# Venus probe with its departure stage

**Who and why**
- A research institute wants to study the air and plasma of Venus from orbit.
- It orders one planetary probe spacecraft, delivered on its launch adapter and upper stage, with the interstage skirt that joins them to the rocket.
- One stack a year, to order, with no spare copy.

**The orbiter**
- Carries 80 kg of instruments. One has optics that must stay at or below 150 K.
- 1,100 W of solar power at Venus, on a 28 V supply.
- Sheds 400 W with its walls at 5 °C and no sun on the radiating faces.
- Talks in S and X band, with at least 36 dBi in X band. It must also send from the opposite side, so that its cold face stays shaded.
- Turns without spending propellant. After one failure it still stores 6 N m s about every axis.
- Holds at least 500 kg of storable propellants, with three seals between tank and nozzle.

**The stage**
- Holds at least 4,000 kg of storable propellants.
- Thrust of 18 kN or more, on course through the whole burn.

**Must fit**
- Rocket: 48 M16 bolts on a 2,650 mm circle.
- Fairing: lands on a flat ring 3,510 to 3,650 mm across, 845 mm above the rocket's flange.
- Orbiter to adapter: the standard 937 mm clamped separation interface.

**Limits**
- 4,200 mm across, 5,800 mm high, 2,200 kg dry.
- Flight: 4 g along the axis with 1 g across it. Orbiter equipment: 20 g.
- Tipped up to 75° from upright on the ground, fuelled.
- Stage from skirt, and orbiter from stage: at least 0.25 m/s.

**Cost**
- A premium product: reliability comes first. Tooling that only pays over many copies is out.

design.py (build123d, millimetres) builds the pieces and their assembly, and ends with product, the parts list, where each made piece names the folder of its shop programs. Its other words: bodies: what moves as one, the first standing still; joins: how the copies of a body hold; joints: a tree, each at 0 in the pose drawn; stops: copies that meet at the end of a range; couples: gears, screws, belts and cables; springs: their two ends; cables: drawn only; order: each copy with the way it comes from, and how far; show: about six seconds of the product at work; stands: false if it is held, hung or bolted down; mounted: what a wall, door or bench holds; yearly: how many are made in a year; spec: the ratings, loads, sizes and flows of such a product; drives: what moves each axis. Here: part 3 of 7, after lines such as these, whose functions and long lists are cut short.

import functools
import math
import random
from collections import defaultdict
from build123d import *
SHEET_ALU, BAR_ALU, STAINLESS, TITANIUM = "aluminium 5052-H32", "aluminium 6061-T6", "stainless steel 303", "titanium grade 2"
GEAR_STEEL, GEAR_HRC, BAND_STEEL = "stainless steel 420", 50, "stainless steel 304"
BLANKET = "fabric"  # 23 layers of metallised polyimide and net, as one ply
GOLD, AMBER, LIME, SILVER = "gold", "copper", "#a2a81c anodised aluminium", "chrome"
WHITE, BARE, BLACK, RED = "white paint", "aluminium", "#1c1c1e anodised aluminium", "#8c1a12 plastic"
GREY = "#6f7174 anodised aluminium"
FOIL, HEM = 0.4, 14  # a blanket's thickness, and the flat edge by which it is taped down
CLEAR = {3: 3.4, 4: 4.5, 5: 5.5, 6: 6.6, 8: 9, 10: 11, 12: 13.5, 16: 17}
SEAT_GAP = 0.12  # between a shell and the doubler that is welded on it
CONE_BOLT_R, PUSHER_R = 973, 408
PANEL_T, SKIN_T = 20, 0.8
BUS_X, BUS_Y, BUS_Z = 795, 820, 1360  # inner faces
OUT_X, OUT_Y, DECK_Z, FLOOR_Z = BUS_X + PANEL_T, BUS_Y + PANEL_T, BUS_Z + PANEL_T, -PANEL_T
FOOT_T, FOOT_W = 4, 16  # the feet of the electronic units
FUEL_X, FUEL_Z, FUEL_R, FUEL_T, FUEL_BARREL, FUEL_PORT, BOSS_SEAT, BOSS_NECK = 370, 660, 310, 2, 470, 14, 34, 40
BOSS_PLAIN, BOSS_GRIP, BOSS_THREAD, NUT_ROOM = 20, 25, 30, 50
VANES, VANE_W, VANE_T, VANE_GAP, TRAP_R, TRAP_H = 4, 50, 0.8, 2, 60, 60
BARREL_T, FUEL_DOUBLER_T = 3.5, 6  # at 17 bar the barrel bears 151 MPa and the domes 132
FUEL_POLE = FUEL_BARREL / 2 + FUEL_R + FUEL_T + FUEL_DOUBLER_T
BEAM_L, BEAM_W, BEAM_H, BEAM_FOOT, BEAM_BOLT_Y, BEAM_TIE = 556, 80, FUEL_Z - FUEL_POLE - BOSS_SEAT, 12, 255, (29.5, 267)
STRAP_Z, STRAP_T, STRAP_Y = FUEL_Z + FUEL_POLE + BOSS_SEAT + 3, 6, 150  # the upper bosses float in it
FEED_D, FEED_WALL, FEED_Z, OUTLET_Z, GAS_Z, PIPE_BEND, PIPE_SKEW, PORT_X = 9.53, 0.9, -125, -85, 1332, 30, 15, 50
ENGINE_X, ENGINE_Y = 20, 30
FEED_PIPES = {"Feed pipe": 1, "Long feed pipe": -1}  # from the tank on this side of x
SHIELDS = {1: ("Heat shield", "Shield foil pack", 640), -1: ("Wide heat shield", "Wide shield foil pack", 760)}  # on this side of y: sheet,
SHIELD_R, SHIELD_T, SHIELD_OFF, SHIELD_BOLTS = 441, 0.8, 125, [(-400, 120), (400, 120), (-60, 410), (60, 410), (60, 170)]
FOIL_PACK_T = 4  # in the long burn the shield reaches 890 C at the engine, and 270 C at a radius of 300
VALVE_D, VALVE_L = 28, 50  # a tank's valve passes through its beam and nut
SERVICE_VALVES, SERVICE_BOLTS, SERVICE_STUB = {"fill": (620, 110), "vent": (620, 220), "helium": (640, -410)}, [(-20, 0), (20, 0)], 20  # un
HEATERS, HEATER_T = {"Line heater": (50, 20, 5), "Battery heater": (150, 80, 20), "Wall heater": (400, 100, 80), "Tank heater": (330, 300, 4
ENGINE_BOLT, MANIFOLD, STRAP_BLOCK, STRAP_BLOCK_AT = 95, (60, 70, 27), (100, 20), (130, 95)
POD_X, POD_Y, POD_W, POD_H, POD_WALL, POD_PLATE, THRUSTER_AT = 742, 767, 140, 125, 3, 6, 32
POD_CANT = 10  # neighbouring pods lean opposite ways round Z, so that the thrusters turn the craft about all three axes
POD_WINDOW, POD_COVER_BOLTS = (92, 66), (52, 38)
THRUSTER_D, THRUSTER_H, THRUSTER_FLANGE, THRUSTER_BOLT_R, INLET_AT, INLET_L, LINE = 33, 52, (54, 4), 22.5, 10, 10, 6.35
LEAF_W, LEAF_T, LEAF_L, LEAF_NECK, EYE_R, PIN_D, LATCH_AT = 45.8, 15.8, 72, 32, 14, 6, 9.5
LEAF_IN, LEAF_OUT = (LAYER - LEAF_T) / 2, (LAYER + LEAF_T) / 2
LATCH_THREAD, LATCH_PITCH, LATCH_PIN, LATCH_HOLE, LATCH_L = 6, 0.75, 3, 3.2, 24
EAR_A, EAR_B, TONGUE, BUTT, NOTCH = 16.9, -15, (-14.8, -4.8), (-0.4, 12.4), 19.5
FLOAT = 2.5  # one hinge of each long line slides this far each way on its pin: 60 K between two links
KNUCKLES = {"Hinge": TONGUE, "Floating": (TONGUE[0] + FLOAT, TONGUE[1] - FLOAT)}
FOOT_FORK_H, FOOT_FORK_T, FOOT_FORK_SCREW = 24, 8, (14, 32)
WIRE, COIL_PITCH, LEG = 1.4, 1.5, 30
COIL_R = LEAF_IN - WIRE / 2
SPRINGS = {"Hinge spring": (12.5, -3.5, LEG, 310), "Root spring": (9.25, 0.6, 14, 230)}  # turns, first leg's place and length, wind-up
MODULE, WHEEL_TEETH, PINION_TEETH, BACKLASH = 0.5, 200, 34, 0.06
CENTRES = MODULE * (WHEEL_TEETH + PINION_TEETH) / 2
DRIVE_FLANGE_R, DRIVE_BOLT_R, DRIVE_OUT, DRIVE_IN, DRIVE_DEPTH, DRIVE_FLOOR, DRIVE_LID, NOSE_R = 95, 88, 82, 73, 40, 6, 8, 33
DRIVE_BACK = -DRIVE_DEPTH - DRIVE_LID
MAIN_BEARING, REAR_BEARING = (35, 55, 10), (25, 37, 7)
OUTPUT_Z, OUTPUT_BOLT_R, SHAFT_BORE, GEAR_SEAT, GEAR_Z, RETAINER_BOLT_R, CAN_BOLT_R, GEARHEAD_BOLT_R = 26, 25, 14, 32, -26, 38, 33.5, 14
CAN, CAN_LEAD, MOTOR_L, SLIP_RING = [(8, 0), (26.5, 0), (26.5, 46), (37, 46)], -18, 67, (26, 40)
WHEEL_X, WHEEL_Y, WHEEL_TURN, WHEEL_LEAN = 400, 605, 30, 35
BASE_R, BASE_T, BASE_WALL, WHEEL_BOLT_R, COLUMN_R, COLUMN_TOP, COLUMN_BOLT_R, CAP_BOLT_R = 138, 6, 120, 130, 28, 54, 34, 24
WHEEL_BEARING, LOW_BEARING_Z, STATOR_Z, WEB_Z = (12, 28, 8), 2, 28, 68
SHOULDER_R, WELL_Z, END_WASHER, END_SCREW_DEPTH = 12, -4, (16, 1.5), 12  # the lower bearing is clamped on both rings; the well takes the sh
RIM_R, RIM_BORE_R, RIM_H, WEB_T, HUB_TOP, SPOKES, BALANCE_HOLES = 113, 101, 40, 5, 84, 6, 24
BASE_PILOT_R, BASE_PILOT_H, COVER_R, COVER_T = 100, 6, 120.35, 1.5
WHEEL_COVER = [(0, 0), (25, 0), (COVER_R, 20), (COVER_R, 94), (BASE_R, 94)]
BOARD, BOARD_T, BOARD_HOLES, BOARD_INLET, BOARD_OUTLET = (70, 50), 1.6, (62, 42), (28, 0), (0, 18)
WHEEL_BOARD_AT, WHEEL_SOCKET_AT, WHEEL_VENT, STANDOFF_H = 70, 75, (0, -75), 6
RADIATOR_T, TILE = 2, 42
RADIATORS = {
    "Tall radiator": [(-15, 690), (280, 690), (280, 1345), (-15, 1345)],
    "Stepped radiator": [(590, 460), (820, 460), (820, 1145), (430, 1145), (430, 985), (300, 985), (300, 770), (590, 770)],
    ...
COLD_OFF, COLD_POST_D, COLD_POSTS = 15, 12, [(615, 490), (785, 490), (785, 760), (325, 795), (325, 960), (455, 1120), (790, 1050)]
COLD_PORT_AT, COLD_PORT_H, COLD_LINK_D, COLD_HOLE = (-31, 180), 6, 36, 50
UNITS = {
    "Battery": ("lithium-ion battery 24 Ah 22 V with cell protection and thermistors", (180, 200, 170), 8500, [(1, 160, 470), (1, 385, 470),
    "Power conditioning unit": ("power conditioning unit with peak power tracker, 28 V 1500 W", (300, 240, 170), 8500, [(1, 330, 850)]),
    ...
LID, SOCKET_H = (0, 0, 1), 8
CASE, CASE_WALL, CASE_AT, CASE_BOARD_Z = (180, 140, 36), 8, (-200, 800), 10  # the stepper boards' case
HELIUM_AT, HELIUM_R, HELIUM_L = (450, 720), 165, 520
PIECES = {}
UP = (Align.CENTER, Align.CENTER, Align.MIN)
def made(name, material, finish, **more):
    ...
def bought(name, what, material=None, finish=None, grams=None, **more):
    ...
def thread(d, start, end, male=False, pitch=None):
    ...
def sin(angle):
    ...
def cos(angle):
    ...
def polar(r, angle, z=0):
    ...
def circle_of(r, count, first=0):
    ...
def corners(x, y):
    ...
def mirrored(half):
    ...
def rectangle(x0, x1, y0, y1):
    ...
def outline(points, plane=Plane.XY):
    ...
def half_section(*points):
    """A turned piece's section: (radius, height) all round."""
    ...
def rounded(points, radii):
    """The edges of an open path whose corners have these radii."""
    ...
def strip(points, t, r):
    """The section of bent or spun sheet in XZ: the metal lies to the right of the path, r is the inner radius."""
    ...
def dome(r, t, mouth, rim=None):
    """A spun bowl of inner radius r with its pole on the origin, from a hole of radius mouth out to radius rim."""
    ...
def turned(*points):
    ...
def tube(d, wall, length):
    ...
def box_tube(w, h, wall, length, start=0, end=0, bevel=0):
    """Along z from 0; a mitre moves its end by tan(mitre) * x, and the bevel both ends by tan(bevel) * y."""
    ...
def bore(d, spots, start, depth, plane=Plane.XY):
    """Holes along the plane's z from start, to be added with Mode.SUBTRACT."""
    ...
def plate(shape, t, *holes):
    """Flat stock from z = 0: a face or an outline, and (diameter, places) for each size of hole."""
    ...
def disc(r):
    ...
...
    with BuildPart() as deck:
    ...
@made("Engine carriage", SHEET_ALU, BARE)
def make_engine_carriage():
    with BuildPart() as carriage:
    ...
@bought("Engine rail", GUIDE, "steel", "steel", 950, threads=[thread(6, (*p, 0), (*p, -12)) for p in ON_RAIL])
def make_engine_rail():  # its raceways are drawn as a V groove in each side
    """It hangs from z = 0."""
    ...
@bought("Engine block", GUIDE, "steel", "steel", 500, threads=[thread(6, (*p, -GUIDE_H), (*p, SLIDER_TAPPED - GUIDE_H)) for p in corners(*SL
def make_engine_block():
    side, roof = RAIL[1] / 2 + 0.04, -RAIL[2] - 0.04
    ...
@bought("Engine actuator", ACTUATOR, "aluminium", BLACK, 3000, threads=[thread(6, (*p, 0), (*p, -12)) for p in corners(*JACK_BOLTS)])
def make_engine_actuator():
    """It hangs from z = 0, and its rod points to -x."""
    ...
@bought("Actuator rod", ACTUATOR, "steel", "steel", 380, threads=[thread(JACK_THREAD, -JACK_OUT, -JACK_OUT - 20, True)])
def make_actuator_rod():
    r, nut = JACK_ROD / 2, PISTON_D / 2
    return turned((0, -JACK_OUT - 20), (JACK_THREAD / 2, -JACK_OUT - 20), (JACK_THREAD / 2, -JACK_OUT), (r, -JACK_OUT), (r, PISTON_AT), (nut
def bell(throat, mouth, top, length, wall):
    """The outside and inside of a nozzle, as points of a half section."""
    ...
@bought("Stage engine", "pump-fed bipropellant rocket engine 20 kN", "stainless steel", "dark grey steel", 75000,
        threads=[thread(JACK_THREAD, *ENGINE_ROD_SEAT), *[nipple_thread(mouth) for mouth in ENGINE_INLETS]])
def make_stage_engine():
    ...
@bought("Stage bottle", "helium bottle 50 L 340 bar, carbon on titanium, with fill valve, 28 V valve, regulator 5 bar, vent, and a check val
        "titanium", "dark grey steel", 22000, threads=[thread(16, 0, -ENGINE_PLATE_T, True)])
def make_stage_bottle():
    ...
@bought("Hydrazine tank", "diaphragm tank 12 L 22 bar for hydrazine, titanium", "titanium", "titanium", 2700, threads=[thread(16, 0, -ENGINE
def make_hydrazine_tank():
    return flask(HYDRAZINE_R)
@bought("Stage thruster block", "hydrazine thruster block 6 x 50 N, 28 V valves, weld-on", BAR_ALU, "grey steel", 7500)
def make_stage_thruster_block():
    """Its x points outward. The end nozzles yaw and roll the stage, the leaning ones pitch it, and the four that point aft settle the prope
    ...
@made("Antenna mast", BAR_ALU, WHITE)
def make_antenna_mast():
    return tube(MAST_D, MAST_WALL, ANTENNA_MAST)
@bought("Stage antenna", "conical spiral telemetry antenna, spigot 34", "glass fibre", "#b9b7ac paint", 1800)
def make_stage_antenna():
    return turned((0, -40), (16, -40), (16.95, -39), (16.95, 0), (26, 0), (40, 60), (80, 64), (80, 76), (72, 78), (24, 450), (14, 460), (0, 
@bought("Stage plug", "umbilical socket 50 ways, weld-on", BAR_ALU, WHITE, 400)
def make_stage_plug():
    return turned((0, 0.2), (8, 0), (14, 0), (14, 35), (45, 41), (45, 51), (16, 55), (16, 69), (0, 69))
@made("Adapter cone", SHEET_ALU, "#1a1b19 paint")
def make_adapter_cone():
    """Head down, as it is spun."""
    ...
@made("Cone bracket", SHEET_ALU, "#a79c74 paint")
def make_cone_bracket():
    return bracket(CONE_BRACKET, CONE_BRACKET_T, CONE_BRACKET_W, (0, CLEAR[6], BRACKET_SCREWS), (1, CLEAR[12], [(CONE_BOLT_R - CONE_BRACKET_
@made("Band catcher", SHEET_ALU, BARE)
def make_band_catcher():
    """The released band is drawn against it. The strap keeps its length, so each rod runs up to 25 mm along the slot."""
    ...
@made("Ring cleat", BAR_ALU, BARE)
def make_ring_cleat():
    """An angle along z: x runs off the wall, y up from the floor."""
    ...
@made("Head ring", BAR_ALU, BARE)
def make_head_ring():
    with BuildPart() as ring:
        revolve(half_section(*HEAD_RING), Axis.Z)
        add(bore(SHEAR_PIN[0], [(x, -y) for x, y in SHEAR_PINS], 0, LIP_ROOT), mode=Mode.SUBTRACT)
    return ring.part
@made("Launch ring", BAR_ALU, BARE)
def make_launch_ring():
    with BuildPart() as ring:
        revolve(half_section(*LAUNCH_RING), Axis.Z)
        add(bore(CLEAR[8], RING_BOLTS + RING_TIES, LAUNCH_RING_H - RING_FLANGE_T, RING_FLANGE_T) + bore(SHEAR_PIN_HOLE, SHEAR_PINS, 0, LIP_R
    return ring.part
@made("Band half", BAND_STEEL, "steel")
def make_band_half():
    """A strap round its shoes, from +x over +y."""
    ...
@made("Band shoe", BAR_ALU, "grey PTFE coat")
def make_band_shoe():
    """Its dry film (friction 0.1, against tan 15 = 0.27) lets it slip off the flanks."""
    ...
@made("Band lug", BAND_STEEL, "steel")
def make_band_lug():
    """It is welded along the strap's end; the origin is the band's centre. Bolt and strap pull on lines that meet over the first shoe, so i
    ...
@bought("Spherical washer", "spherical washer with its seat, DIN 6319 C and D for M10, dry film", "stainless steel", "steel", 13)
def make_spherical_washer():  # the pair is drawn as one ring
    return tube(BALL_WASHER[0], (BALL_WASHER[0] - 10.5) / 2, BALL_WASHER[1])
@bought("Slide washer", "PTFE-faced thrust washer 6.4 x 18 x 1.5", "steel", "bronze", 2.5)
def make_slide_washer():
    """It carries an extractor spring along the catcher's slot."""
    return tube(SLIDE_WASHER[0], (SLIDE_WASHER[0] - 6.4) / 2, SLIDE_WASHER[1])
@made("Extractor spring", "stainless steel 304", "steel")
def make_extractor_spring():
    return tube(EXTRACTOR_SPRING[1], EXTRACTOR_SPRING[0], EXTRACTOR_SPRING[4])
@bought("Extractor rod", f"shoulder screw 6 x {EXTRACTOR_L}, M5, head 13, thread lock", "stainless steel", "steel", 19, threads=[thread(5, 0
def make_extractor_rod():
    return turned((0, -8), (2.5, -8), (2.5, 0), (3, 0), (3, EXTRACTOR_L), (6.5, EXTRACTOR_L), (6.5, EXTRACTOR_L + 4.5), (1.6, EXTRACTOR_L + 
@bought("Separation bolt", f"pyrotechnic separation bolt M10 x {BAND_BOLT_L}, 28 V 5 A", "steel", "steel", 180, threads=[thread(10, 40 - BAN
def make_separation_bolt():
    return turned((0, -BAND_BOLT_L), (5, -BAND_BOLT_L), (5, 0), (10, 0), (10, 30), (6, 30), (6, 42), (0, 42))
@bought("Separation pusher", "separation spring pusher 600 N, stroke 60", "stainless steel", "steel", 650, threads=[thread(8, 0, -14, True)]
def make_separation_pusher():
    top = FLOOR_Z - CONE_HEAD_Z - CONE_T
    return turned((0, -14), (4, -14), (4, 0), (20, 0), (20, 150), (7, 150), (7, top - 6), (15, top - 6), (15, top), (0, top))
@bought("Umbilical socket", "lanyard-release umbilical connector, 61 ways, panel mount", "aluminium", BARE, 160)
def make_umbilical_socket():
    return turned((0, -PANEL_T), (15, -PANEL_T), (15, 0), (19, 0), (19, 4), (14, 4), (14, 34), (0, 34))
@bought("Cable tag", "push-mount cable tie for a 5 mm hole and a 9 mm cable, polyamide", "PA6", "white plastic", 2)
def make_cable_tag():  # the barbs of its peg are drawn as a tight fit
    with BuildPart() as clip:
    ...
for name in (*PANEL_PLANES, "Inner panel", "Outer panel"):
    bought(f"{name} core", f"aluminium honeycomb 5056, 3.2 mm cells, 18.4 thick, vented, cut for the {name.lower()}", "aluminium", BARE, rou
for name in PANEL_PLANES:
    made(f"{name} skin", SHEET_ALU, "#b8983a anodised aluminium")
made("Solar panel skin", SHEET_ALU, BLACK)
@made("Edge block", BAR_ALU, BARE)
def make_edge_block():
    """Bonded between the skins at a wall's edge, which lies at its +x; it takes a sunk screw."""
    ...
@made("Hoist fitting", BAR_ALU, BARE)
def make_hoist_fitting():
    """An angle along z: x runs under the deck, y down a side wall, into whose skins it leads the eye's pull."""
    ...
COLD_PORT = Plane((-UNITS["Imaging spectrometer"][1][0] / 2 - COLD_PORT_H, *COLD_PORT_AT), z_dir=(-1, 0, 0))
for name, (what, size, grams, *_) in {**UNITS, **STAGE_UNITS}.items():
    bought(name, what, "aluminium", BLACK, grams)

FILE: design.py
PIECES["Imaging spectrometer"]["threads"] = [thread(8, *[tuple(COLD_PORT.offset(z).origin) for z in (0, -14)])]


def inside(side, x, z):
    """A frame on the inner face of a side wall."""
    return Plane((x, side * BUS_Y, z), (1, 0, 0), (0, -side, 0)).location


COLD_LINK = inside(*UNITS["Imaging spectrometer"][3][0]) * COLD_PORT.location
COLD_LINK_L, COLD_LINK_AT = COLD_LINK.position.X + OUT_X + COLD_OFF, tuple(COLD_LINK.position)[1:]


@bought("Thermal strap", "flexible thermal strap 1.5 W/K, copper braid between two end blocks, M8 stud and M5 hole", "copper", AMBER, 260,
        threads=[thread(8, 0, -10, True), thread(5, COLD_LINK_L, COLD_LINK_L - 8)])
def make_thermal_strap():
    r, top = COLD_LINK_D / 2, COLD_LINK_L
    return turned((0, -10), (4, -10), (4, 0), (r, 0), (r, 10), (10, 10), (10, top - 10), (r, top - 10), (r, top), (2.5, top), (2.5, top - 8), (0, top - 8))


@bought("Radiator post", f"insulating stand-off M5 x {COLD_OFF}, hollow glass-epoxy, male and female, 1 mW/K", "glass fibre", WHITE, 3,
        threads=[thread(5, 0, -10, True), thread(5, COLD_OFF, COLD_OFF - 8)])
def make_radiator_post():
    return turned((0, -10), (2.5, -10), (2.5, 0), (COLD_POST_D / 2, 0), (COLD_POST_D / 2, COLD_OFF), (2.5, COLD_OFF), (2.5, COLD_OFF - 8), (0, COLD_OFF - 8))


@made("Radiator blanket", BLANKET, "black plastic")
def make_radiator_blanket():
    """It keeps the wall's warmth from the back of the stepped radiator."""
    return plate(RADIATORS["Stepped radiator"], FOIL, (COLD_POST_D + 4, COLD_POSTS), (COLD_HOLE, [COLD_LINK_AT]))


# ---------------------------------------------------------------- Propulsion


@made("Fuel dome", TITANIUM, "titanium")
def make_fuel_dome():
    return dome(FUEL_R, FUEL_T, FUEL_PORT)


@made("Fuel barrel", TITANIUM, "titanium")
def make_fuel_barrel():
    return tube(2 * (FUEL_R + BARREL_T), BARREL_T, FUEL_BARREL)


@made("Tank vane", TITANIUM, "titanium")
def make_tank_vane():
    """Without weight the propellant creeps into its corner with the wall, and along it to the trap. y is the tank's axis."""
    with BuildPart() as vane:
        with BuildSketch():
            SlotCenterToCenter(FUEL_BARREL - 2 * VANE_GAP, 2 * FUEL_R, rotation=90)
            SlotCenterToCenter(FUEL_BARREL - 2 * VANE_GAP, 2 * (FUEL_R - VANE_W), rotation=90, mode=Mode.SUBTRACT)
            split(bisect_by=Plane.YZ.offset(TRAP_R + VANE_GAP))
        extrude(amount=VANE_T)
    return vane.part


@bought("Propellant trap", "surface-tension propellant trap 0.6 L, titanium, with eight screens 325 x 2300, weld-in", "titanium", "titanium", 150)
def make_propellant_trap():  # the screens in its windows, which pass liquid and keep gas out, are not drawn
    """It stands over the outlet; the dome's inner pole is the origin."""
    seat = FUEL_R - math.sqrt(FUEL_R**2 - TRAP_R**2) + 0.01
    with BuildPart() as trap:
        revolve(half_section((TRAP_R - 1, seat), (TRAP_R, seat), (TRAP_R, TRAP_H), (0, TRAP_H), (0, TRAP_H - 1), (TRAP_R - 1, TRAP_H - 1)), Axis.Z)
        add([bore(32, [(0, 28)], 40, 30, Plane.YZ.rotated((0, 0, a)))[0] for a in range(0, 360, 45)], mode=Mode.SUBTRACT)
    return trap.part


@made("Tank boss", TITANIUM, "titanium", threads=[thread(BOSS_THREAD, BOSS_SEAT + BOSS_PLAIN + 3, BOSS_SEAT + BOSS_NECK - 1, True, 1)])
def make_tank_boss():
    """The tank's pole is the origin. A nut draws the lower one into its beam."""
    r, neck, plain, end = FUEL_POLE - FUEL_BARREL / 2, BOSS_THREAD / 2, BOSS_SEAT + BOSS_PLAIN, BOSS_SEAT + BOSS_NECK
    seat = math.sqrt(r**2 - FUEL_PORT**2) - r + SEAT_GAP + 0.05
    return turned((3.85, -9), (FUEL_PORT - 0.7, -9), (FUEL_PORT - 0.2, -8.5), (FUEL_PORT - 0.2, seat), (26, seat), (26, 2), (22, 4), (22, BOSS_SEAT), (neck + 0.95, BOSS_SEAT), (neck + 0.95, plain - 1), (neck, plain),
                  (neck - 0.8, plain), (neck - 0.8, plain + 3), (neck, plain + 3), (neck, end - 1), (neck - 1, end), (3.85, end))


BEAM_TIES, BOSS_HOLE = [(side * BEAM_TIE[1], -BEAM_TIE[0]) for side in (-1, 1)], BOSS_THREAD + 2


@made("Tank beam", BAR_ALU, BARE)
def make_tank_beam():
    """Its ends lie over the launch ring, and are screwed to it through the floor."""
    with BuildPart() as beam:
        Box(BEAM_L, BEAM_W, BEAM_FOOT, align=UP)
        Box(2 * BEAM_BOLT_Y - 50, BEAM_W, BEAM_H, align=UP)
        with BuildSketch(Plane.XY.offset(BEAM_H)), GridLocations(250, 0, 2, 1):
            RectangleRounded(180, BEAM_W - 12, 12)
        extrude(amount=-BEAM_H + 20, mode=Mode.SUBTRACT)
        add(bore(BOSS_HOLE, [(0, 0)], 0, BEAM_H) + bore(NUT_ROOM, [(0, 0)], 0, BEAM_H - BOSS_GRIP), mode=Mode.SUBTRACT)
        add(bore(CLEAR[8], circle_of(BEAM_BOLT_Y, 2), 0, BEAM_FOOT) + bore(8, BEAM_TIES, 0, BEAM_FOOT), mode=Mode.SUBTRACT)
    return beam.part


REGULATOR, REGULATOR_SOCKET, STRAP_BOLT_Y = (2 * PORT_X, 160, 92), (30, 44), 125


@made("Tank strap", SHEET_ALU, BARE)
def make_tank_strap():
    shape = mirrored([(40, -STRAP_Y), (FUEL_X + 35, -35), (FUEL_X + 35, 35), (40, STRAP_Y)])
    return plate(shape, STRAP_T, (BOSS_HOLE + 0.3, circle_of(FUEL_X, 2)), (90, circle_of(190, 2)), (CLEAR[6], circle_of(STRAP_BOLT_Y, 2, 90)), (5, feet(REGULATOR)))


BLOCK_H, BLOCK_BOLTS = BUS_Z - STRAP_Z - STRAP_T, [(-35, 0), (35, 0)]


@made("Strap block", BAR_ALU, BARE)
def make_strap_block():
    """It ties the tanks' strap to the deck."""
    with BuildPart() as block:
        Box(*STRAP_BLOCK, BLOCK_H, align=UP)
        add(bore(6, BLOCK_BOLTS, BLOCK_H - 18, 18), mode=Mode.SUBTRACT)
    return block.part


@bought("Propellant manifold", "weld-in manifold with filter and four 6.35 ports, 9.53 through", "titanium", "titanium", 420)
def make_propellant_manifold():
    return plate(corners(MANIFOLD[0] / 2, MANIFOLD[1] / 2), MANIFOLD[2], (FEED_D - 2 * FEED_WALL, [(0, 0)]))


# Three seals stand between a tank and each nozzle: the tank's valve, which is fired after separation, a latch valve, and the firing valve
bought("Tank valve", "normally closed pyrotechnic valve, weld-in 9.53, with a 6.35 fill port on its tank side, 28 V 5 A", "titanium", "titanium", 120)
bought("Engine latch valve", "latching isolation valve, weld-in 9.53, 28 V 1 A", "titanium", "titanium", 150)

def make_line_valve():  # its seat is not drawn
    return tube(VALVE_D, (VALVE_D - FEED_D) / 2 + FEED_WALL, VALVE_L)


@bought("Service valve", "flanged fill and drain valve 310 bar, with sealing cap and a 6.35 weld stub", "titanium", "titanium", 90)
def make_service_valve():
    """Its flange lies on the floor's outer face, and its stub stands through the floor."""
    end = -PANEL_T - SERVICE_STUB
    with BuildPart() as valve:
        add(plate(pad(54, 24, 6), FOOT_T, (CLEAR[5], SERVICE_BOLTS)))
        revolve(half_section((0, end), (LINE / 2, end), (LINE / 2, -PANEL_T), (6, -PANEL_T), (6, 0), (8, 0), (8, 24), (10, 24), (10, 42), (0, 42)), Axis.Z)
    return valve.part


@bought("Pressure regulator", "helium regulator block 17 bar with filter, check, latch and pyrotechnic valves, and a vent port at each outlet, 28 V", "titanium", "steel", 7000)
def make_pressure_regulator():
    """Its socket is on its +y side, since the deck lies close above."""
    with BuildPart() as block:
        Box(REGULATOR[0] + 2 * FOOT_W, REGULATOR[1], FOOT_T, align=UP)
        Box(*REGULATOR, align=UP)
        add(bore(20, [REGULATOR_SOCKET[::-1]], REGULATOR[1] / 2, SOCKET_H, Plane.ZX))
        add(bore(CLEAR[5], feet(REGULATOR), 0, FOOT_T), mode=Mode.SUBTRACT)
    return block.part


for name, (long, wide, watts) in HEATERS.items():
    bought(name, f"self-adhesive polyimide foil heater {long} x {wide}, 28 V {watts} W, with thermostat and thermal fuse", "polyimide", AMBER, round(3 + 0.0007 * long * wide))


def make_heater(name):
    long, wide, _ = HEATERS[name]
    return plate(corners(long / 2, wide / 2), HEATER_T)


def make_tank_heater():
    """It lies on the barrel, about +x."""
    (long, wide, _), r = HEATERS["Tank heater"], FUEL_R + BARREL_T + 0.05
    with BuildPart() as heater:
        extrude(ring_sector(r, r + HEATER_T, math.degrees(long / r) / 2), wide / 2, dir=(0, 0, 1), both=True)
    return heater.part


def shield_half(side, t, bolt_d):
    """The half of this side, turned to lie on +y, round the engine's chamber and two of the pushers."""
    with BuildPart() as half:
        with BuildSketch():
            Circle(SHIELD_R)
            with Locations((side * ENGINE_X, side * ENGINE_Y)):
                Circle(35, mode=Mode.SUBTRACT)
            with Locations(*circle_of(PUSHER_R, 4, 45)):
                Circle(25, mode=Mode.SUBTRACT)
            with Locations(*SHIELD_BOLTS):
                Circle(bolt_d / 2, mode=Mode.SUBTRACT)
            split(bisect_by=Plane.ZX.offset(side * ENGINE_Y + 0.5))
        extrude(amount=t)
    return half.part


def make_heat_shield(side):
    """It shuts the launch ring: floor, manifolds and lines lie behind it and its foil pack, out of the engine's glow, the sun and the cold."""
    return shield_half(side, SHIELD_T, CLEAR[5])


def make_shield_foil_pack(side):
    return shield_half(side, FOIL_PACK_T, 16)


for name, pack, grams in SHIELDS.values():
    made(name, TITANIUM, "titanium")
    bought(pack, f"high-temperature insulation for 1000 C, 20 dimpled nickel foils in a vented titanium envelope, cut for the {name.lower()}, for spot welding", TITANIUM, "titanium", grams)


@bought("Shield post", f"hexagon stand-off M5 x {SHIELD_OFF}, 10 across flats, male and female", "titanium", "titanium", 46, threads=[thread(5, 0, -10, True), thread(5, SHIELD_OFF, SHIELD_OFF - 12)])
def make_shield_post():
    with BuildPart() as post:
        with BuildSketch():
            RegularPolygon(5, 6, major_radius=False)
        extrude(amount=SHIELD_OFF)
        add(bore(5, [(0, 0)], -10, 10))
        add(bore(5, [(0, 0)], SHIELD_OFF - 12, 12), mode=Mode.SUBTRACT)
    return post.part


def pipe(d, wall, rise, run, aside=0):
    """Up from the origin, then toward -x; on the way it may step aside in y."""
    knee = [(-abs(aside) * cos(PIPE_SKEW) / sin(PIPE_SKEW), aside, rise)] * bool(aside)
    with BuildPart() as line:
        with BuildSketch():
            Circle(d / 2)
            Circle(d / 2 - wall, mode=Mode.SUBTRACT)
        sweep(path=Wire(rounded([(0, 0, 0), (0, 0, rise), *knee, (-run, aside, rise)], [PIPE_BEND] * 2)))
    return line.part


BOSS_END = FUEL_POLE + BOSS_SEAT + BOSS_NECK
OUTLET_L, FEED_RISE, GAS_RISE = FUEL_Z - BOSS_END - OUTLET_Z - MANIFOLD[2] - VALVE_L, OUTLET_Z - FEED_Z, GAS_Z - FUEL_Z - BOSS_END


@made("Outlet pipe", TITANIUM, "titanium")
def make_outlet_pipe():
    return tube(FEED_D, FEED_WALL, OUTLET_L)


def feed_run(side):
    return FUEL_X - side * ENGINE_X - PORT_X - VALVE_L


def make_feed_pipe(side):
    return pipe(FEED_D, FEED_WALL, FEED_RISE, feed_run(side), -side * ENGINE_Y)


for name in FEED_PIPES:
    made(name, TITANIUM, "titanium")


@made("Gas pipe", TITANIUM, "titanium")
def make_gas_pipe():
    return pipe(FEED_D, FEED_WALL, GAS_RISE, FUEL_X - PORT_X)


@bought("Main engine", "bipropellant apogee engine 415 N, 28 V valves", "titanium", "dark grey steel", 4300)
def make_main_engine():
    with BuildPart() as engine:
        Box(2 * ENGINE_BOLT + 30, 2 * ENGINE_BOLT + 30, 6, align=(Align.CENTER, Align.CENTER, Align.MAX))
        Box(2 * PORT_X, 60, 120, align=(Align.CENTER, Align.CENTER, Align.MAX))
        revolve(half_section((0, -120), (30, -120), (30, -200), *bell(9, 120, -230, 300, 2), (26, -195), (0, -195)), Axis.Z)
        add(bore(CLEAR[8], corners(ENGINE_BOLT, ENGINE_BOLT), -6, 6), mode=Mode.SUBTRACT)
    return engine.part


@bought("Helium vessel", "helium vessel 35 L 276 bar, carbon on titanium, with saddle", "titanium", "black plastic", 8000)
def make_helium_vessel():
    with BuildPart() as vessel:
        with Locations(Pos(0, 0, HELIUM_R + 12) * Rot(X=90)):
            Cylinder(HELIUM_R, HELIUM_L)
        fillet(vessel.edges().filter_by(GeomType.CIRCLE), HELIUM_R - 30)
        Box(2 * HELIUM_R + 10 + 2 * FOOT_W, 150, FOOT_T, align=UP)
        Box(160, 150, 50, align=UP)
        add(bore(CLEAR[5], feet((2 * HELIUM_R + 10, 150)), 0, FOOT_T), mode=Mode.SUBTRACT)
    return vessel.part


POD_BOLTS = [(-POD_W / 2 - 16, 30), (30, -POD_W / 2 - 16)]


@made("Pod flange", SHEET_ALU, GOLD)
def make_pod_flange():
    half = POD_W / 2
    return plate([(-half - 32, -10), (-10, -half - 32), (half, -half - 32), (half, half), (-half - 32, half)], POD_PLATE, (CLEAR[8], POD_BOLTS), (80, [(0, 0)]))


# The two outer faces of a pod, in the frame of its tube; every other pod is canted the other way, and takes the second pair
POD_SIDES = {"Pod tube": (0, 90), "Mirrored pod tube": (-90, 0)}
THRUSTER_SEATS = [Rot(Z=a) * Pos(THRUSTER_AT, 0) for a in (135, 315)]
THRUSTER_BOLTS = circle_of(THRUSTER_BOLT_R, 3)


def pod_side(angle):
    return Plane(polar(POD_W / 2, angle, POD_H / 2), polar(1, angle + 90), polar(1, angle))


def make_pod_tube(name):
    """The thrusters' lines are welded and leak-tested through its two windows, which the radiators then shut."""
    with BuildPart() as pod:
        add(box_tube(POD_W, POD_W, POD_WALL, POD_H, POD_CANT))
        with BuildSketch(*[pod_side(a) for a in POD_SIDES[name]]):
            RectangleRounded(*POD_WINDOW, 8)
            with Locations(*corners(*POD_COVER_BOLTS)):
                Circle(3 / 2)
        extrude(amount=-POD_WALL, mode=Mode.SUBTRACT)
    return pod.part


for name in POD_SIDES:
    made(name, BAR_ALU, GOLD)


@made("Pod floor", SHEET_ALU, GOLD)
def make_pod_floor():
    return plate(corners(POD_W / 2, POD_W / 2), POD_PLATE, (THRUSTER_D + 1, spots_on(THRUSTER_SEATS, [(0, 0)])), (3, spots_on(THRUSTER_SEATS, THRUSTER_BOLTS)))


@bought("Thruster", "bipropellant thruster 10 N, flanged, with a latch valve ahead of each firing valve, 28 V", "titanium", "dark grey steel", 350)
def make_thruster():
    """Its two inlets stand 20 apart, which leaves room for the weld head."""
    r, (across, t) = THRUSTER_D / 2, THRUSTER_FLANGE
    with BuildPart() as thruster:
        revolve(half_section((0, THRUSTER_H), (r - 1, THRUSTER_H), (r, THRUSTER_H - 1), (r, 0), (across / 2, 0), (across / 2, -t), (16, -t), (16, -8), (8, -10), *bell(2, 17, -22, 36, 1), (0, -20)), Axis.Z)
        add(bore(LINE, circle_of(INLET_AT, 2, 90), THRUSTER_H, INLET_L))
        add(bore(CLEAR[3], THRUSTER_BOLTS, -t, t), mode=Mode.SUBTRACT)
    return thruster.part


@made("Pod radiator", SHEET_ALU, WHITE)
def make_pod_radiator():
    return plate(pad(POD_W - 24, POD_H - 36, 3), RADIATOR_T, (CLEAR[3], corners(*POD_COVER_BOLTS)))


# ---------------------------------------------------------------- Geared stepper drive

DRIVE_BOLTS, LID_BOLTS = circle_of(DRIVE_BOLT_R, 4, 45), circle_of((DRIVE_IN + DRIVE_OUT) / 2, 4, 45)
GEARHEAD_BOLTS = [(CENTRES + x, y) for x, y in circle_of(GEARHEAD_BOLT_R, 4, 45)]
BEARING_TOP = 2 * MAIN_BEARING[2] - DRIVE_FLOOR
KEY_Z, RESOLVER_H = -15, 12


@made("Drive housing", BAR_ALU, BLACK)
def make_drive_housing():
    seat, nose = MAIN_BEARING[1] / 2, BEARING_TOP + 3
    with BuildPart() as housing:
        revolve(half_section(
            (25, nose), (NOSE_R - 1, nose), (NOSE_R, nose - 1), (NOSE_R, 0), (DRIVE_FLANGE_R, 0), (DRIVE_FLANGE_R, -DRIVE_FLOOR), (DRIVE_OUT, -DRIVE_FLOOR), (DRIVE_OUT, -DRIVE_DEPTH),
            (DRIVE_IN + 0.5, -DRIVE_DEPTH), (DRIVE_IN, 0.5 - DRIVE_DEPTH), (DRIVE_IN, -DRIVE_FLOOR), (seat + 0.5, -DRIVE_FLOOR), (seat, 0.5 - DRIVE_FLOOR), (seat, BEARING_TOP), (25, BEARING_TOP)), Axis.Z)
        add(bore(CLEAR[5], DRIVE_BOLTS, -DRIVE_FLOOR, DRIVE_FLOOR) + bore(3, circle_of(RETAINER_BOLT_R, 3, 60), -DRIVE_FLOOR, DRIVE_FLOOR), mode=Mode.SUBTRACT)
        add(bore(4, LID_BOLTS, -DRIVE_DEPTH, 13), mode=Mode.SUBTRACT)
    return housing.part


@made("Drive lid", BAR_ALU, BLACK)
def make_drive_lid():
    seat, top, pilot = REAR_BEARING[1] / 2, 2 - DRIVE_DEPTH, DRIVE_IN - 0.02
    with BuildPart() as lid:
        revolve(half_section((15, DRIVE_BACK), (DRIVE_OUT, DRIVE_BACK), (DRIVE_OUT, -DRIVE_DEPTH), (pilot, -DRIVE_DEPTH), (pilot, top - 0.5), (pilot - 0.5, top), (seat + 0.5, top), (seat, top - 0.5), (seat, top - 8), (15, top - 8)), Axis.Z)
        for d, spots in ((CLEAR[4], LID_BOLTS), (22, [(CENTRES, 0)]), (CLEAR[3], GEARHEAD_BOLTS), (3, circle_of(CAN_BOLT_R, 3, 60))):
            add(bore(d, spots, DRIVE_BACK, top - DRIVE_BACK), mode=Mode.SUBTRACT)
    return lid.part


@made("Bearing retainer", SHEET_ALU, BARE)
def make_bearing_retainer():
    return plate(disc(RETAINER_BOLT_R + 6), 2, (51, [(0, 0)]), (CLEAR[3], circle_of(RETAINER_BOLT_R, 3, 60)))


def keyseat(r, z, w, length):
    """The seat of a key on the +x side of a shaft, as a plane on its floor and the slot."""
    floor = Plane((r - 0.6 * w, 0, z), x_dir=(0, 0, 1), z_dir=(1, 0, 0))
    return floor, floor.location * make_key(w, length)


@made("Drive shaft", STAINLESS, "steel", threads=[thread(30, GEAR_Z - 2, GEAR_Z - 10, True, 1)])
def make_drive_shaft():
    main, gear, rear, bore_r = MAIN_BEARING[0] / 2, GEAR_SEAT / 2 - 0.01, REAR_BEARING[0] / 2, SHAFT_BORE / 2
    with BuildPart() as shaft:
        revolve(half_section(
            (bore_r, OUTPUT_Z), (NOSE_R, OUTPUT_Z), (NOSE_R, OUTPUT_Z - 8), (19.5, OUTPUT_Z - 8), (19.5, BEARING_TOP), (main, BEARING_TOP), (main, 1 - DRIVE_FLOOR), (main - 0.5, 0.5 - DRIVE_FLOOR),
            (gear, 0.5 - DRIVE_FLOOR), (gear, GEAR_Z + 1.5), (gear - 0.5, GEAR_Z + 1), (14.2, GEAR_Z + 1), (14.2, GEAR_Z - 2), (15, GEAR_Z - 2), (15, GEAR_Z - 11), (14.2, GEAR_Z - 12), (rear, GEAR_Z - 12),
            (rear, -45.5), (rear - 0.5, -46), (9.98, -46), (9.98, -87.5), (9.5, -88), (bore_r, -88)), Axis.Z)
        add(bore(5, circle_of(OUTPUT_BOLT_R, 4, 45), OUTPUT_Z - 8, 8) + [keyseat(GEAR_SEAT / 2, KEY_Z, 5, 14)[1]], mode=Mode.SUBTRACT)
    return shaft.part


WHEEL_W, KEYWAY_TO, KEYWAY_R = 10, GEAR_SEAT / 2 + 2.5, 0.5
WHEEL_HUB = [(24, GEAR_Z + WHEEL_W), (24, -DRIVE_FLOOR - 2.5), (20, -DRIVE_FLOOR - 2.5), (20, -DRIVE_FLOOR)]


# The wheel is silver-plated, so that no like steels meet in vacuum, and the mesh is brushed with PFPE grease
@made("Drive wheel", GEAR_STEEL, "silver")
def make_drive_wheel():
    with BuildPart() as wheel:
        extrude(Pos(0, 0, GEAR_Z) * gear_outline(WHEEL_TEETH), WHEEL_W, dir=(0, 0, 1))
        revolve(half_section((0, GEAR_Z + WHEEL_W), *WHEEL_HUB, (0, -DRIVE_FLOOR)), Axis.Z)
        fillet([edge for edge in wheel.edges().filter_by(GeomType.CIRCLE) if (round(edge.radius, 2), round(edge.center().Z, 2)) in WHEEL_HUB[::2]], KEYWAY_R)
        with BuildSketch(Plane.XY.offset(GEAR_Z)):
            Circle(GEAR_SEAT / 2)
            RectangleRounded(KEYWAY_TO, 5, KEYWAY_R, align=(Align.MIN, Align.CENTER))
        extrude(amount=-GEAR_Z, mode=Mode.SUBTRACT)
    return wheel.part


PINION_HUB, PINION_W, PINION_KEY, PINION_KEYWAY = 9, 12, 3, 5.7


@made("Drive pinion", GEAR_STEEL, "steel")
def make_drive_pinion():
    with BuildPart() as pinion:
        extrude(gear_outline(PINION_TEETH), PINION_W, dir=(0, 0, 1))
        Cylinder(7.5, PINION_HUB, align=(Align.CENTER, Align.CENTER, Align.MAX))
        add(bore(8, [(0, 0)], -PINION_HUB, PINION_HUB + PINION_W) + bore(3, [(0, -PINION_HUB / 2)], 0, 8, Plane.YZ), mode=Mode.SUBTRACT)
        with BuildSketch(Plane.XY.offset(-PINION_HUB)):
            RectangleRounded(PINION_KEYWAY, PINION_KEY, KEYWAY_R, align=(Align.MAX, Align.CENTER))
        extrude(amount=PINION_HUB + PINION_W, mode=Mode.SUBTRACT)
    return pinion.part


# The short motor slips before the gearbox suffers: at stall 0.1 N m x 50 x 0.8 = 4 N m, which the spur stage makes 23
GEARED = "geared stepper motor NEMA 17 for vacuum, PFPE grease, 22 long, 1.8 deg, two windings, 0.8 A, with planetary gearbox 50:1, 4 N m at its output at stall, keyed shaft 8"


@bought("Geared stepper", GEARED, "steel", "blackened steel", 430, threads=[thread(3, (*p, 0), (*p, -7)) for p in circle_of(GEARHEAD_BOLT_R, 4, 45)])
def make_geared_stepper():
    with BuildPart() as motor:
        revolve(half_section((4.05, 2), (10.98, 2), (10.98, 0), (18, 0), (18, -45), (0, -45), (0, -10), (4.05, -10)), Axis.Z)
        extrude(Pos(0, 0, -45) * pad(42, 42, 5), 45 - MOTOR_L)
        add(bore(3, circle_of(GEARHEAD_BOLT_R, 4, 45), -7, 7), mode=Mode.SUBTRACT)
    return motor.part


def d_shaft(d, start, end):
    with BuildPart() as shaft:
        add(bore(d - 0.02, [(0, 0)], start, end - start))
        with Locations((d / 2 - 0.5, 0, 4)):
            Box(2, d, end, align=(Align.MIN, Align.CENTER, Align.MIN), mode=Mode.SUBTRACT)
    return shaft.part


@bought("Geared stepper output", GEARED, "steel", "steel", 16)
def make_geared_stepper_output():
    with BuildPart() as shaft:
        add(bore(7.98, [(0, 0)], -10, 40))
        add(Rot(Z=180) * keyseat(4, 20, PINION_KEY - 0.02, 14)[1])
    return shaft.part


@bought("Lock nut", "slotted lock nut M30 x 1, 42 x 7, self-locking", "steel", "steel", 36, threads=[thread(30, 0, 7, pitch=1)])
def make_lock_nut():
    with BuildPart() as nut:
        revolve(half_section((15, 0), (21, 0), (21, 7), (15, 7)), Axis.Z)
        with PolarLocations(21, 4):
            Box(4, 5, 14, mode=Mode.SUBTRACT)
    return nut.part


RESOLVER = "frameless resolver 50 x 12, bore 20, two windings (angle encoder)"


@bought("Resolver stator", RESOLVER, "steel", "copper", 90)
def make_resolver_stator():
    return turned((13.5, 1.5), (14.97, 1.5), (14.97, 0), (25, 0), (25, -RESOLVER_H), (13.5, -RESOLVER_H))


@bought("Resolver rotor", RESOLVER, "steel", "steel", 25)
def make_resolver_rotor():
    return turned((10, 2), (13.1, 2), (13.1, -RESOLVER_H), (10, -RESOLVER_H))


@made("Wrap can", SHEET_ALU, BARE)
def make_wrap_can():
    with BuildPart() as can:
        revolve(strip(CAN, 1, 2), Axis.Z)
        add(bore(CLEAR[3], circle_of(CAN_BOLT_R, 3, 60), CAN[-1][1] - 1, 1) + bore(6, [(CAN_LEAD, 0)], -1, 1), mode=Mode.SUBTRACT)
    return can.part


SLIP, SLIP_Z, SLIP_SPIGOT = "capsule slip ring for vacuum, 26 x 40, 12 gold rings of 5 A", DRIVE_BACK - CAN[-1][1] - 1, 17


@bought("Slip ring", SLIP, "aluminium", BLACK, 60)
def make_slip_ring():
    """It seats on the can's floor at z = 0."""
    r, long = SLIP_RING[0] / 2, SLIP_RING[1]
    return turned((5.05, 0), (r, 0), (r, -long), (0, -long), (0, -30), (5.05, -30))


@bought("Slip ring rotor", SLIP, "brass", GOLD, 30)
def make_slip_ring_rotor():
    r = SHAFT_BORE / 2 - 0.02
    return turned((0, -29.5), (5, -29.5), (5, 2), (r, 2), (r, SLIP_SPIGOT - 0.5), (r - 0.5, SLIP_SPIGOT), (0, SLIP_SPIGOT))


bought("Drive key", "parallel key DIN 6885 A 5 x 5 x 14", "steel", "steel", 3)
bought("Wheel key", "parallel key DIN 6885 A 3 x 3 x 10", "steel", "steel", 0.66)
bought("Pinion set screw, thread lock", "ISO4026 M3x4")
bought("Mirror set screw, thread lock", "ISO4026 M3x10")


# ---------------------------------------------------------------- Reaction wheel

WHEEL_BOLTS, COVER_BOLTS = circle_of(WHEEL_BOLT_R, 4, 45), circle_of(WHEEL_BOLT_R, 4)
WHEEL_BOARD = Pos(WHEEL_BOARD_AT, 0, BASE_T + STANDOFF_H) * Rot(Z=90)
BOARD_BOLTS = corners(BOARD_HOLES[0] / 2, BOARD_HOLES[1] / 2)
SEAL_Z, SEAL_W, SEAL_ROOT, LEAD_Z, WHEEL_KEY_Z = 16.4, 3.6, COVER_R - 2.4, 44, 76  # the seal is squeezed by a fifth
SOCKET_L = BASE_T + BASE_PILOT_H


@made("Wheel base", BAR_ALU, BLACK)
def make_wheel_base():
    """The seal keeps dust out; the air leaves by a filter during ascent, so that the wheel runs in vacuum and the cover bears no pressure."""
    groove = [(BASE_WALL, SEAL_Z - SEAL_W / 2), (SEAL_ROOT, SEAL_Z - SEAL_W / 2), (SEAL_ROOT, SEAL_Z + SEAL_W / 2), (BASE_WALL, SEAL_Z + SEAL_W / 2)]
    with BuildPart() as base:
        revolve(half_section(
            (0, -BASE_PILOT_H), (BASE_PILOT_R - 0.5, -BASE_PILOT_H), (BASE_PILOT_R, 0.5 - BASE_PILOT_H), (BASE_PILOT_R, 0), (BASE_R, 0), (BASE_R, BASE_T), (BASE_WALL, BASE_T), *groove,
            (BASE_WALL, 22), (BASE_WALL - 1, 24), (BASE_WALL - 6, 24), (BASE_WALL - 6, BASE_T), (18, BASE_T),
            (18, LOW_BEARING_Z), (SHOULDER_R, LOW_BEARING_Z), (SHOULDER_R, WELL_Z), (0, WELL_Z)), Axis.Z)
        add(bore(CLEAR[5], WHEEL_BOLTS, 0, BASE_T) + bore(4, COVER_BOLTS, 0, BASE_T) + bore(12, [(-WHEEL_SOCKET_AT, 0)], -BASE_PILOT_H, SOCKET_L), mode=Mode.SUBTRACT)
        add(bore(8, [WHEEL_VENT], -BASE_PILOT_H, SOCKET_L), mode=Mode.SUBTRACT)
        add(bore(4, circle_of(COLUMN_BOLT_R, 3, 60), BASE_T - 9, 9) + bore(3, [(WHEEL_BOARD_AT - y, x) for x, y in BOARD_BOLTS], BASE_T - 9, 9), mode=Mode.SUBTRACT)
    return base.part


@made("Wheel column", BAR_ALU, BARE)
def make_wheel_column():
    """The lower bearing goes in from below, and its screws draw the outer ring onto the base; its shoulder is turned to that ring's measured width."""
    seat, end, shoulder = WHEEL_BEARING[1] / 2, LOW_BEARING_Z + 0.5, LOW_BEARING_Z + WHEEL_BEARING[2]
    with BuildPart() as column:
        revolve(half_section(
            (seat + 0.5, end), (17.5, end), (17.98, end + 0.5), (17.98, BASE_T), (COLUMN_BOLT_R + 6, BASE_T), (COLUMN_BOLT_R + 6, BASE_T + 5), (COLUMN_R, BASE_T + 5), (COLUMN_R, COLUMN_TOP), (20.5, COLUMN_TOP), (20.02, COLUMN_TOP - 0.5),
            (20.02, STATOR_Z), (18.8, STATOR_Z), (18.8, 18), (SHOULDER_R, 18), (SHOULDER_R, shoulder), (seat, shoulder), (seat, end + 0.5)), Axis.Z)
        add(bore(CLEAR[4], circle_of(COLUMN_BOLT_R, 3, 60), BASE_T, 5) + bore(3, circle_of(CAP_BOLT_R, 3, 60), COLUMN_TOP - 10, 10) + bore(6, [(0, LEAD_Z)], 15, 15, Plane.YZ), mode=Mode.SUBTRACT)
    return column.part


UPPER_BEARING_TOP = COLUMN_TOP + WHEEL_BEARING[2]


@made("Bearing cap", BAR_ALU, BARE)
def make_bearing_cap():
    seat = WHEEL_BEARING[1] / 2
    with BuildPart() as lid:
        revolve(half_section(
            (seat + 0.5, COLUMN_TOP - 5), (19.5, COLUMN_TOP - 5), (20, COLUMN_TOP - 4.5), (20, COLUMN_TOP), (COLUMN_R, COLUMN_TOP), (COLUMN_R, COLUMN_TOP + 4), (18, COLUMN_TOP + 4), (18, WEB_Z - 2),
            (11.5, WEB_Z - 2), (11.5, UPPER_BEARING_TOP + 0.7), (seat, UPPER_BEARING_TOP + 0.7), (seat, COLUMN_TOP - 4.5)), Axis.Z)
        add(bore(CLEAR[3], circle_of(CAP_BOLT_R, 3, 60), COLUMN_TOP, 4), mode=Mode.SUBTRACT)
    return lid.part


@bought("Wave spring", "wave washer for bearing 6001, 27.5 x 22, free height 2, 60 N", "spring steel", "steel", 1)
def make_wave_spring():
    return tube(27.5, 2.75, 0.7)


SHAFT_END_Z = LOW_BEARING_Z + 0.5


@bought("Shaft end washer", f"hardened shaft end washer 4.3 x {END_WASHER[0]} x {END_WASHER[1]}", "stainless steel", "steel", 2.2)
def make_shaft_end_washer():
    """Its screw draws the lower bearing's inner ring against the shaft's shoulder."""
    return tube(END_WASHER[0], (END_WASHER[0] - 4.3) / 2, END_WASHER[1])


@made("Wheel shaft", STAINLESS, "steel", threads=[thread(8, HUB_TOP + 2, HUB_TOP + 11, True)])
def make_wheel_shaft():
    journal, low = WHEEL_BEARING[0] / 2, LOW_BEARING_Z + WHEEL_BEARING[2]
    with BuildPart() as shaft:
        revolve(half_section(
            (0, SHAFT_END_Z), (journal - 0.5, SHAFT_END_Z), (journal, SHAFT_END_Z + 0.5), (journal, low), (7.5, low), (7.5, STATOR_Z - 2), (8.48, STATOR_Z - 1), (8.48, STATOR_Z + 8),
            (10.5, STATOR_Z + 8), (10.5, COLUMN_TOP - 0.5), (7.5, COLUMN_TOP - 0.5), (7.5, COLUMN_TOP), (journal, COLUMN_TOP), (journal, WEB_Z - 1.4), (journal - 0.4, WEB_Z - 1), (4.99, WEB_Z - 1), (4.99, HUB_TOP - 1), (4.5, HUB_TOP - 0.5),
            (3.1, HUB_TOP - 0.5), (3.1, HUB_TOP + 2), (4, HUB_TOP + 2), (4, HUB_TOP + 10), (3, HUB_TOP + 11), (0, HUB_TOP + 11)), Axis.Z)
        add([keyseat(5, WHEEL_KEY_Z, 3, 10)[1], *bore(4, [(0, 0)], SHAFT_END_Z, END_SCREW_DEPTH)], mode=Mode.SUBTRACT)
    return shaft.part


@bought("Wheel spacer", "ground spacer ring 12 x 17 x 6, hardened", "steel", "steel", 5)
def make_wheel_spacer():
    """The nut clamps the flywheel on it, and it on the upper bearing's inner ring."""
    return tube(17, 2.48, WEB_Z - UPPER_BEARING_TOP)


WEB_TOP, SPOKE_HOLES = WEB_Z + WEB_T, circle_of(62, SPOKES)
FLYWHEEL = [(5, WEB_Z), (RIM_BORE_R, WEB_Z), (RIM_BORE_R, WEB_TOP - RIM_H), (RIM_R, WEB_TOP - RIM_H), (RIM_R, WEB_TOP), (13, WEB_TOP), (13, HUB_TOP), (5, HUB_TOP)]


@made("Flywheel", STAINLESS, "steel")
def make_flywheel():
    """0.032 kg m2: 13 N m s at 4000 rpm."""
    with BuildPart() as wheel:
        revolve(half_section(*FLYWHEEL), Axis.Z)
        with BuildSketch(Plane.XY.offset(WEB_Z)) as windows:
            Circle(RIM_BORE_R - 6)
            Circle(30, mode=Mode.SUBTRACT)
            with PolarLocations(RIM_R / 2, SPOKES):
                Rectangle(RIM_R, 14, mode=Mode.SUBTRACT)
            fillet(windows.vertices(), 7)
            Rectangle(6.4, 3, align=(Align.MIN, Align.CENTER))
        extrude(amount=HUB_TOP - WEB_Z, mode=Mode.SUBTRACT)
        add(bore(4, circle_of((RIM_R + RIM_BORE_R) / 2, BALANCE_HOLES), WEB_TOP - 9, 9) + bore(CLEAR[5], SPOKE_HOLES, WEB_Z, WEB_T), mode=Mode.SUBTRACT)
    return wheel.part


FRAMELESS = "frameless brushless motor for vacuum, 40 across, bore 17, 0.1 N m, 28 V 2 A, with Hall sensors"


@bought("Wheel stator", FRAMELESS, "laminated silicon steel", "copper", 62)
def make_wheel_stator():
    return turned((12.75, 0), (14, 0), (14, -3.6), (18.5, -3.6), (18.5, 0), (20, 0), (20, 8), (18.5, 8), (18.5, 14), (14, 14), (14, 8), (12.75, 8))


@bought("Wheel rotor", FRAMELESS, "steel", "steel", 15)
def make_wheel_rotor():
    return tube(24.7, 3.85, 8)


@made("Wheel cover", SHEET_ALU, BLACK)
def make_wheel_cover():
    """Crown down, as it is spun."""
    with BuildPart() as cover:
        revolve(strip(WHEEL_COVER, COVER_T, 2), Axis.Z)
        add(bore(CLEAR[4], COVER_BOLTS, WHEEL_COVER[-1][1] - COVER_T, COVER_T) + bore(10, WHEEL_BOLTS, WHEEL_COVER[-1][1] - COVER_T, COVER_T), mode=Mode.SUBTRACT)
    return cover.part


@bought("Wheel seal", "ORING 235x3")
def make_wheel_seal():
    with BuildPart() as ring:
        Torus(119, 1.5)
    return ring.part


@bought("Socket", "hermetic circular connector M12, 8 pins, keyed, 4 A, with an O-ring in its flange", "stainless steel", "steel", 24, threads=[thread(12, 0, -SOCKET_L, True, 1)])
def make_socket():
    return turned((0, -SOCKET_L - 2), (4, -SOCKET_L - 2), (4, -SOCKET_L), (6, -SOCKET_L), (6, 0), (9, 0), (9, 4), (7, 4), (7, 15), (5, 15), (5, 8), (0, 8))


@bought("Wheel vent", "vent plug M8, bore 4, with a sintered stainless filter of 10 um, thread lock", "stainless steel", "steel", 7, threads=[thread(8, 0, -8, True)])
def make_wheel_vent():  # its filter is not drawn
    with BuildPart() as vent:
        with BuildSketch():
            RegularPolygon(6.5, 6, major_radius=False)
        extrude(amount=5)
        add(bore(8, [(0, 0)], -8, 8))
        add(bore(4, [(0, 0)], -8, 13), mode=Mode.SUBTRACT)
    return vent.part


@bought("Board spacer", "aluminium spacer 3.2 x 6 x 6", "aluminium", BARE, 0.3)
def make_board_spacer():
    return tube(6, 1.4, STANDOFF_H)


@bought("Thermal pad", "thermal pad, self-adhesive gap filler 3 W/m K, 48 x 22 x 6", "rubber", "grey rubber", 18)
def make_thermal_pad():
    """Under the bridges: without air, their heat leaves through the metal below."""
    return plate(rectangle(-24, 24, -8, 14), STANDOFF_H)


def make_board():
    return plate(corners(BOARD[0] / 2, BOARD[1] / 2), BOARD_T, (3.2, BOARD_BOLTS))


made("Wheel board", "FR4", "green")
made("Stepper board", "FR4", "green")
WHEEL_BRACKET_T = 6
WHEEL_BRACKET, WHEEL_FEET = wedge_path(310, WHEEL_LEAN, WHEEL_BRACKET_T, 42, 44), [(0, -110), (0, 110)]


@made("Wheel bracket", SHEET_ALU, BARE)
def make_wheel_bracket():
    return bracket(WHEEL_BRACKET, WHEEL_BRACKET_T, 260, (0, CLEAR[5], WHEEL_FEET), (4, CLEAR[5], WHEEL_FEET), (2, 5, WHEEL_BOLTS), (2, 2 * BASE_PILOT_R + 0.4, [(0, 0)]))


CASE_BOARDS = corners(BOARD[0] / 2 + 4, BOARD[1] / 2 + 4)
CASE_BOLTS = [(x, y) for x, y in corners(CASE[0] / 4, (CASE[1] - CASE_WALL) / 2)]
CASE_FLOOR = CASE_BOARD_Z - STANDOFF_H + 2

@made("Driver case", BAR_ALU, BLACK)
def make_driver_case():
    with BuildPart() as case:
        Box(CASE[0] + 2 * FOOT_W, CASE[1], FOOT_T, align=UP)
        Box(*CASE, align=UP)
        extrude(Pos(0, 0, CASE_FLOOR) * pad(CASE[0] - 2 * CASE_WALL, CASE[1] - 2 * CASE_WALL, 7), CASE[2], mode=Mode.SUBTRACT)
        add(bore(CLEAR[5], feet(CASE), 0, FOOT_T) + bore(3, CASE_BOLTS, CASE[2] - 10, 10), mode=Mode.SUBTRACT)
        add(bore(3, [(x + u, y + v) for x, y in CASE_BOARDS for u, v in BOARD_BOLTS], 0, CASE_FLOOR), mode=Mode.SUBTRACT)
    return case.part


@made("Driver lid", SHEET_ALU, BLACK)
def make_driver_lid():
    return plate(corners(CASE[0] / 2, CASE[1] / 2), 2, (CLEAR[3], CASE_BOLTS), (18, [(x + u, y + v) for x, y in CASE_BOARDS for u, v in (BOARD_INLET, BOARD_OUTLET)]))


# ---------------------------------------------------------------- Hinges and wings

HALF_LEAF = LEAF_W / 2


def leaf(side, knuckles, notches):
    """A bar on one side of the axis, with knuckles (z from, to) and notches (z from, to) for the other leaf's."""
    with BuildPart() as piece:
        with BuildSketch(Plane.XY.offset(-HALF_LEAF)) as profile:
            with BuildLine():
                heel = polar(EYE_R, side * math.degrees(math.asin(EYE_R / LEAF_OUT)))
                Polyline((0, 0), (0, side * LEAF_IN), (-LEAF_L, side * LEAF_IN), (-LEAF_L, side * LEAF_OUT), (0, side * LEAF_OUT), heel, close=True)
            make_face()
            Circle(EYE_R)
            fillet([v for v in profile.vertices() if abs(v.Y - side * LEAF_IN) < 0.01 and v.X > -EYE_R], 8.5)
        extrude(amount=LEAF_W)
        with BuildSketch(Plane.ZX.offset(-30)):  # its x is the hinge's z
            Polygon(*rectangle(-30, 30, 0, 30), align=None)
            for start, end in notches:
                Polygon(*rectangle(start, end, -NOTCH, 1), align=None)
            for start, end in knuckles:
                Polygon(*rectangle(start, end, -40, 40), align=None, mode=Mode.SUBTRACT)
        extrude(amount=60, mode=Mode.SUBTRACT)
        with BuildSketch(Plane.ZX.offset(side * LEAF_IN)):
            Rectangle(60, 100)
            for start, end in knuckles:
                Polygon(*rectangle(start, end, -60, 60), align=None, mode=Mode.SUBTRACT)
        extrude(amount=-side * 30, mode=Mode.SUBTRACT)
    return piece.part


def pinned(fork):
    with BuildPart() as piece:
        add(fork)
        add(bore(PIN_D, [(0, 0)], EAR_A, HALF_LEAF - EAR_A) + bore(5, [(0, 0)], -HALF_LEAF, HALF_LEAF + EAR_B), mode=Mode.SUBTRACT)
        add(bore(LATCH_THREAD, [(-LATCH_AT, 0)], -HALF_LEAF, HALF_LEAF + EAR_B), mode=Mode.SUBTRACT)
    return piece.part


@made("Hinge fork", BAR_ALU, GREY)
def make_hinge_fork():
    return pinned(leaf(1, [(-31, EAR_B), (EAR_A, 31)], [(EAR_B, BUTT[0])]))


def tongue_with(knuckle):
    low, high = knuckle
    with BuildPart() as tongue:
        add(leaf(-1, [knuckle], [(-30, low), (BUTT[1], 30)]))
        add(bore(PIN_D + 2, [(0, 0)], low, high - low) + bore(LATCH_HOLE, [(LATCH_AT, 0)], low, high - low), mode=Mode.SUBTRACT)
    return tongue.part


@made("Hinge tongue", BAR_ALU, GREY)
def make_hinge_tongue():
    """It locates its line along the pin; the latch plunger keeps it against the PTFE arbor."""
    return tongue_with(KNUCKLES["Hinge"])


@made("Floating tongue", BAR_ALU, GREY)
def make_floating_tongue():
    return tongue_with(KNUCKLES["Floating"])


FOOT_FORK_HOLES = [(FOOT_FORK_SCREW[0], side * FOOT_FORK_SCREW[1]) for side in (-1, 1)]


@made("Root fork", BAR_ALU, GREY)
def make_root_fork():
    """Its foot is square to the open leaf, which stands on the stop block."""
    foot = Plane.YZ.offset(-FOOT_FORK_H)
    with BuildPart() as fork:
        extrude(outline(rectangle(-EYE_R, LEAF_OUT, -40, 40), foot), FOOT_FORK_T, dir=(1, 0, 0))
        for start, end in ((-HALF_LEAF, EAR_B), (EAR_A, HALF_LEAF)):
            extrude(outline(rectangle(-9, 9, start, end), foot), FOOT_FORK_H + 9, dir=(1, 0, 0))
        extrude(outline(rectangle(LEAF_IN, LEAF_OUT, BUTT[0], 9), foot), FOOT_FORK_H, dir=(1, 0, 0))
        add(bore(CLEAR[5], FOOT_FORK_HOLES, 0, FOOT_FORK_T, foot), mode=Mode.SUBTRACT)
    return pinned(fork.part)


@bought("Hinge bush", "wrapped composite bush 6 x 8 x 10", "steel", "bronze", 2)
def make_hinge_bush():
    return tube(PIN_D + 2, 0.98, 10)


@bought("Floating bush", "wrapped composite bush 6 x 8 x 5", "steel", "bronze", 1)
def make_floating_bush():
    return tube(PIN_D + 2, 0.98, 10 - 2 * FLOAT)


@bought("Hinge pin", "shoulder screw ISO 7379, 6 x 38, M5, thread lock", "stainless steel", "steel", 11, threads=[thread(5, EAR_B - HALF_LEAF, EAR_B - HALF_LEAF - 7, True)])
def make_hinge_pin():
    r, shoulder = PIN_D / 2 - 0.015, EAR_B - HALF_LEAF
    return turned((0, shoulder - 7), (2.5, shoulder - 7), (2.5, shoulder), (r, shoulder), (r, 0), (5, 0), (5, 4.5), (1.6, 4.5), (1.6, 2), (0, 2))


@bought("Latch plunger", f"latch plunger for vacuum, M6 x 0.75 sleeve {LATCH_L} long, hardened taper pin 3, stroke 8, 12 N, thread lock", "steel", "blackened steel", 4, threads=[thread(LATCH_THREAD, 0, -LATCH_L, True, LATCH_PITCH)])
def make_latch_plunger():  # its pin drops into the tongue at full opening, but is drawn fixed, pressed in
    return turned((0, 0.2), (LATCH_PIN / 2, 0.1), (LATCH_PIN / 2, 0), (LATCH_THREAD / 2, 0), (LATCH_THREAD / 2, -LATCH_L), (0, -LATCH_L))


DAMPER, DAMPER_H = "bond-on viscous hinge damper for vacuum, 28 across, 8 N m s/rad, 3 N m, with its arm", 20


@bought("Hinge damper", DAMPER, "aluminium", BLACK, 40)
def make_hinge_damper():
    """It stands on a fork's ear, over the pin's head. A wing takes some 20 s to open, and meets its latches at 0.1 rad/s."""
    return turned((5.5, 0), (EYE_R, 0), (EYE_R, DAMPER_H), (4.05, DAMPER_H), (4.05, 8), (0, 8), (0, 5), (5.5, 5))


@bought("Damper arm", DAMPER, "aluminium", GREY, 18)
def make_damper_arm():
    """Its foot lies on the side of the tongue."""
    foot = rectangle(1 - LEAF_NECK, -NOTCH - 1, 1 - LEAF_OUT, -LEAF_IN - 1)
    with BuildPart() as arm:
        extrude(outline(foot), DAMPER_H + 0.5, dir=(0, 0, 1))
        extrude(outline([foot[3], *foot[:2], (7, -4), (4, 7)], Plane.XY.offset(DAMPER_H + 0.5)), 4, dir=(0, 0, 1))
        add(bore(8, [(0, 0)], 8.5, DAMPER_H - 8))
    return arm.part


@made("Spring arbor", "PTFE", "white plastic")
def make_spring_arbor():
    return tube(11.5, 2.7, EAR_A - TONGUE[1] - 0.2)


def spring_tips(name):
    turns, low, first, _ = SPRINGS[name]
    return Vector(-first, COIL_R, low), Vector(-LEG, -COIL_R, low + turns * COIL_PITCH).rotate(Axis.Z, 180 - 360 * (turns % 1))
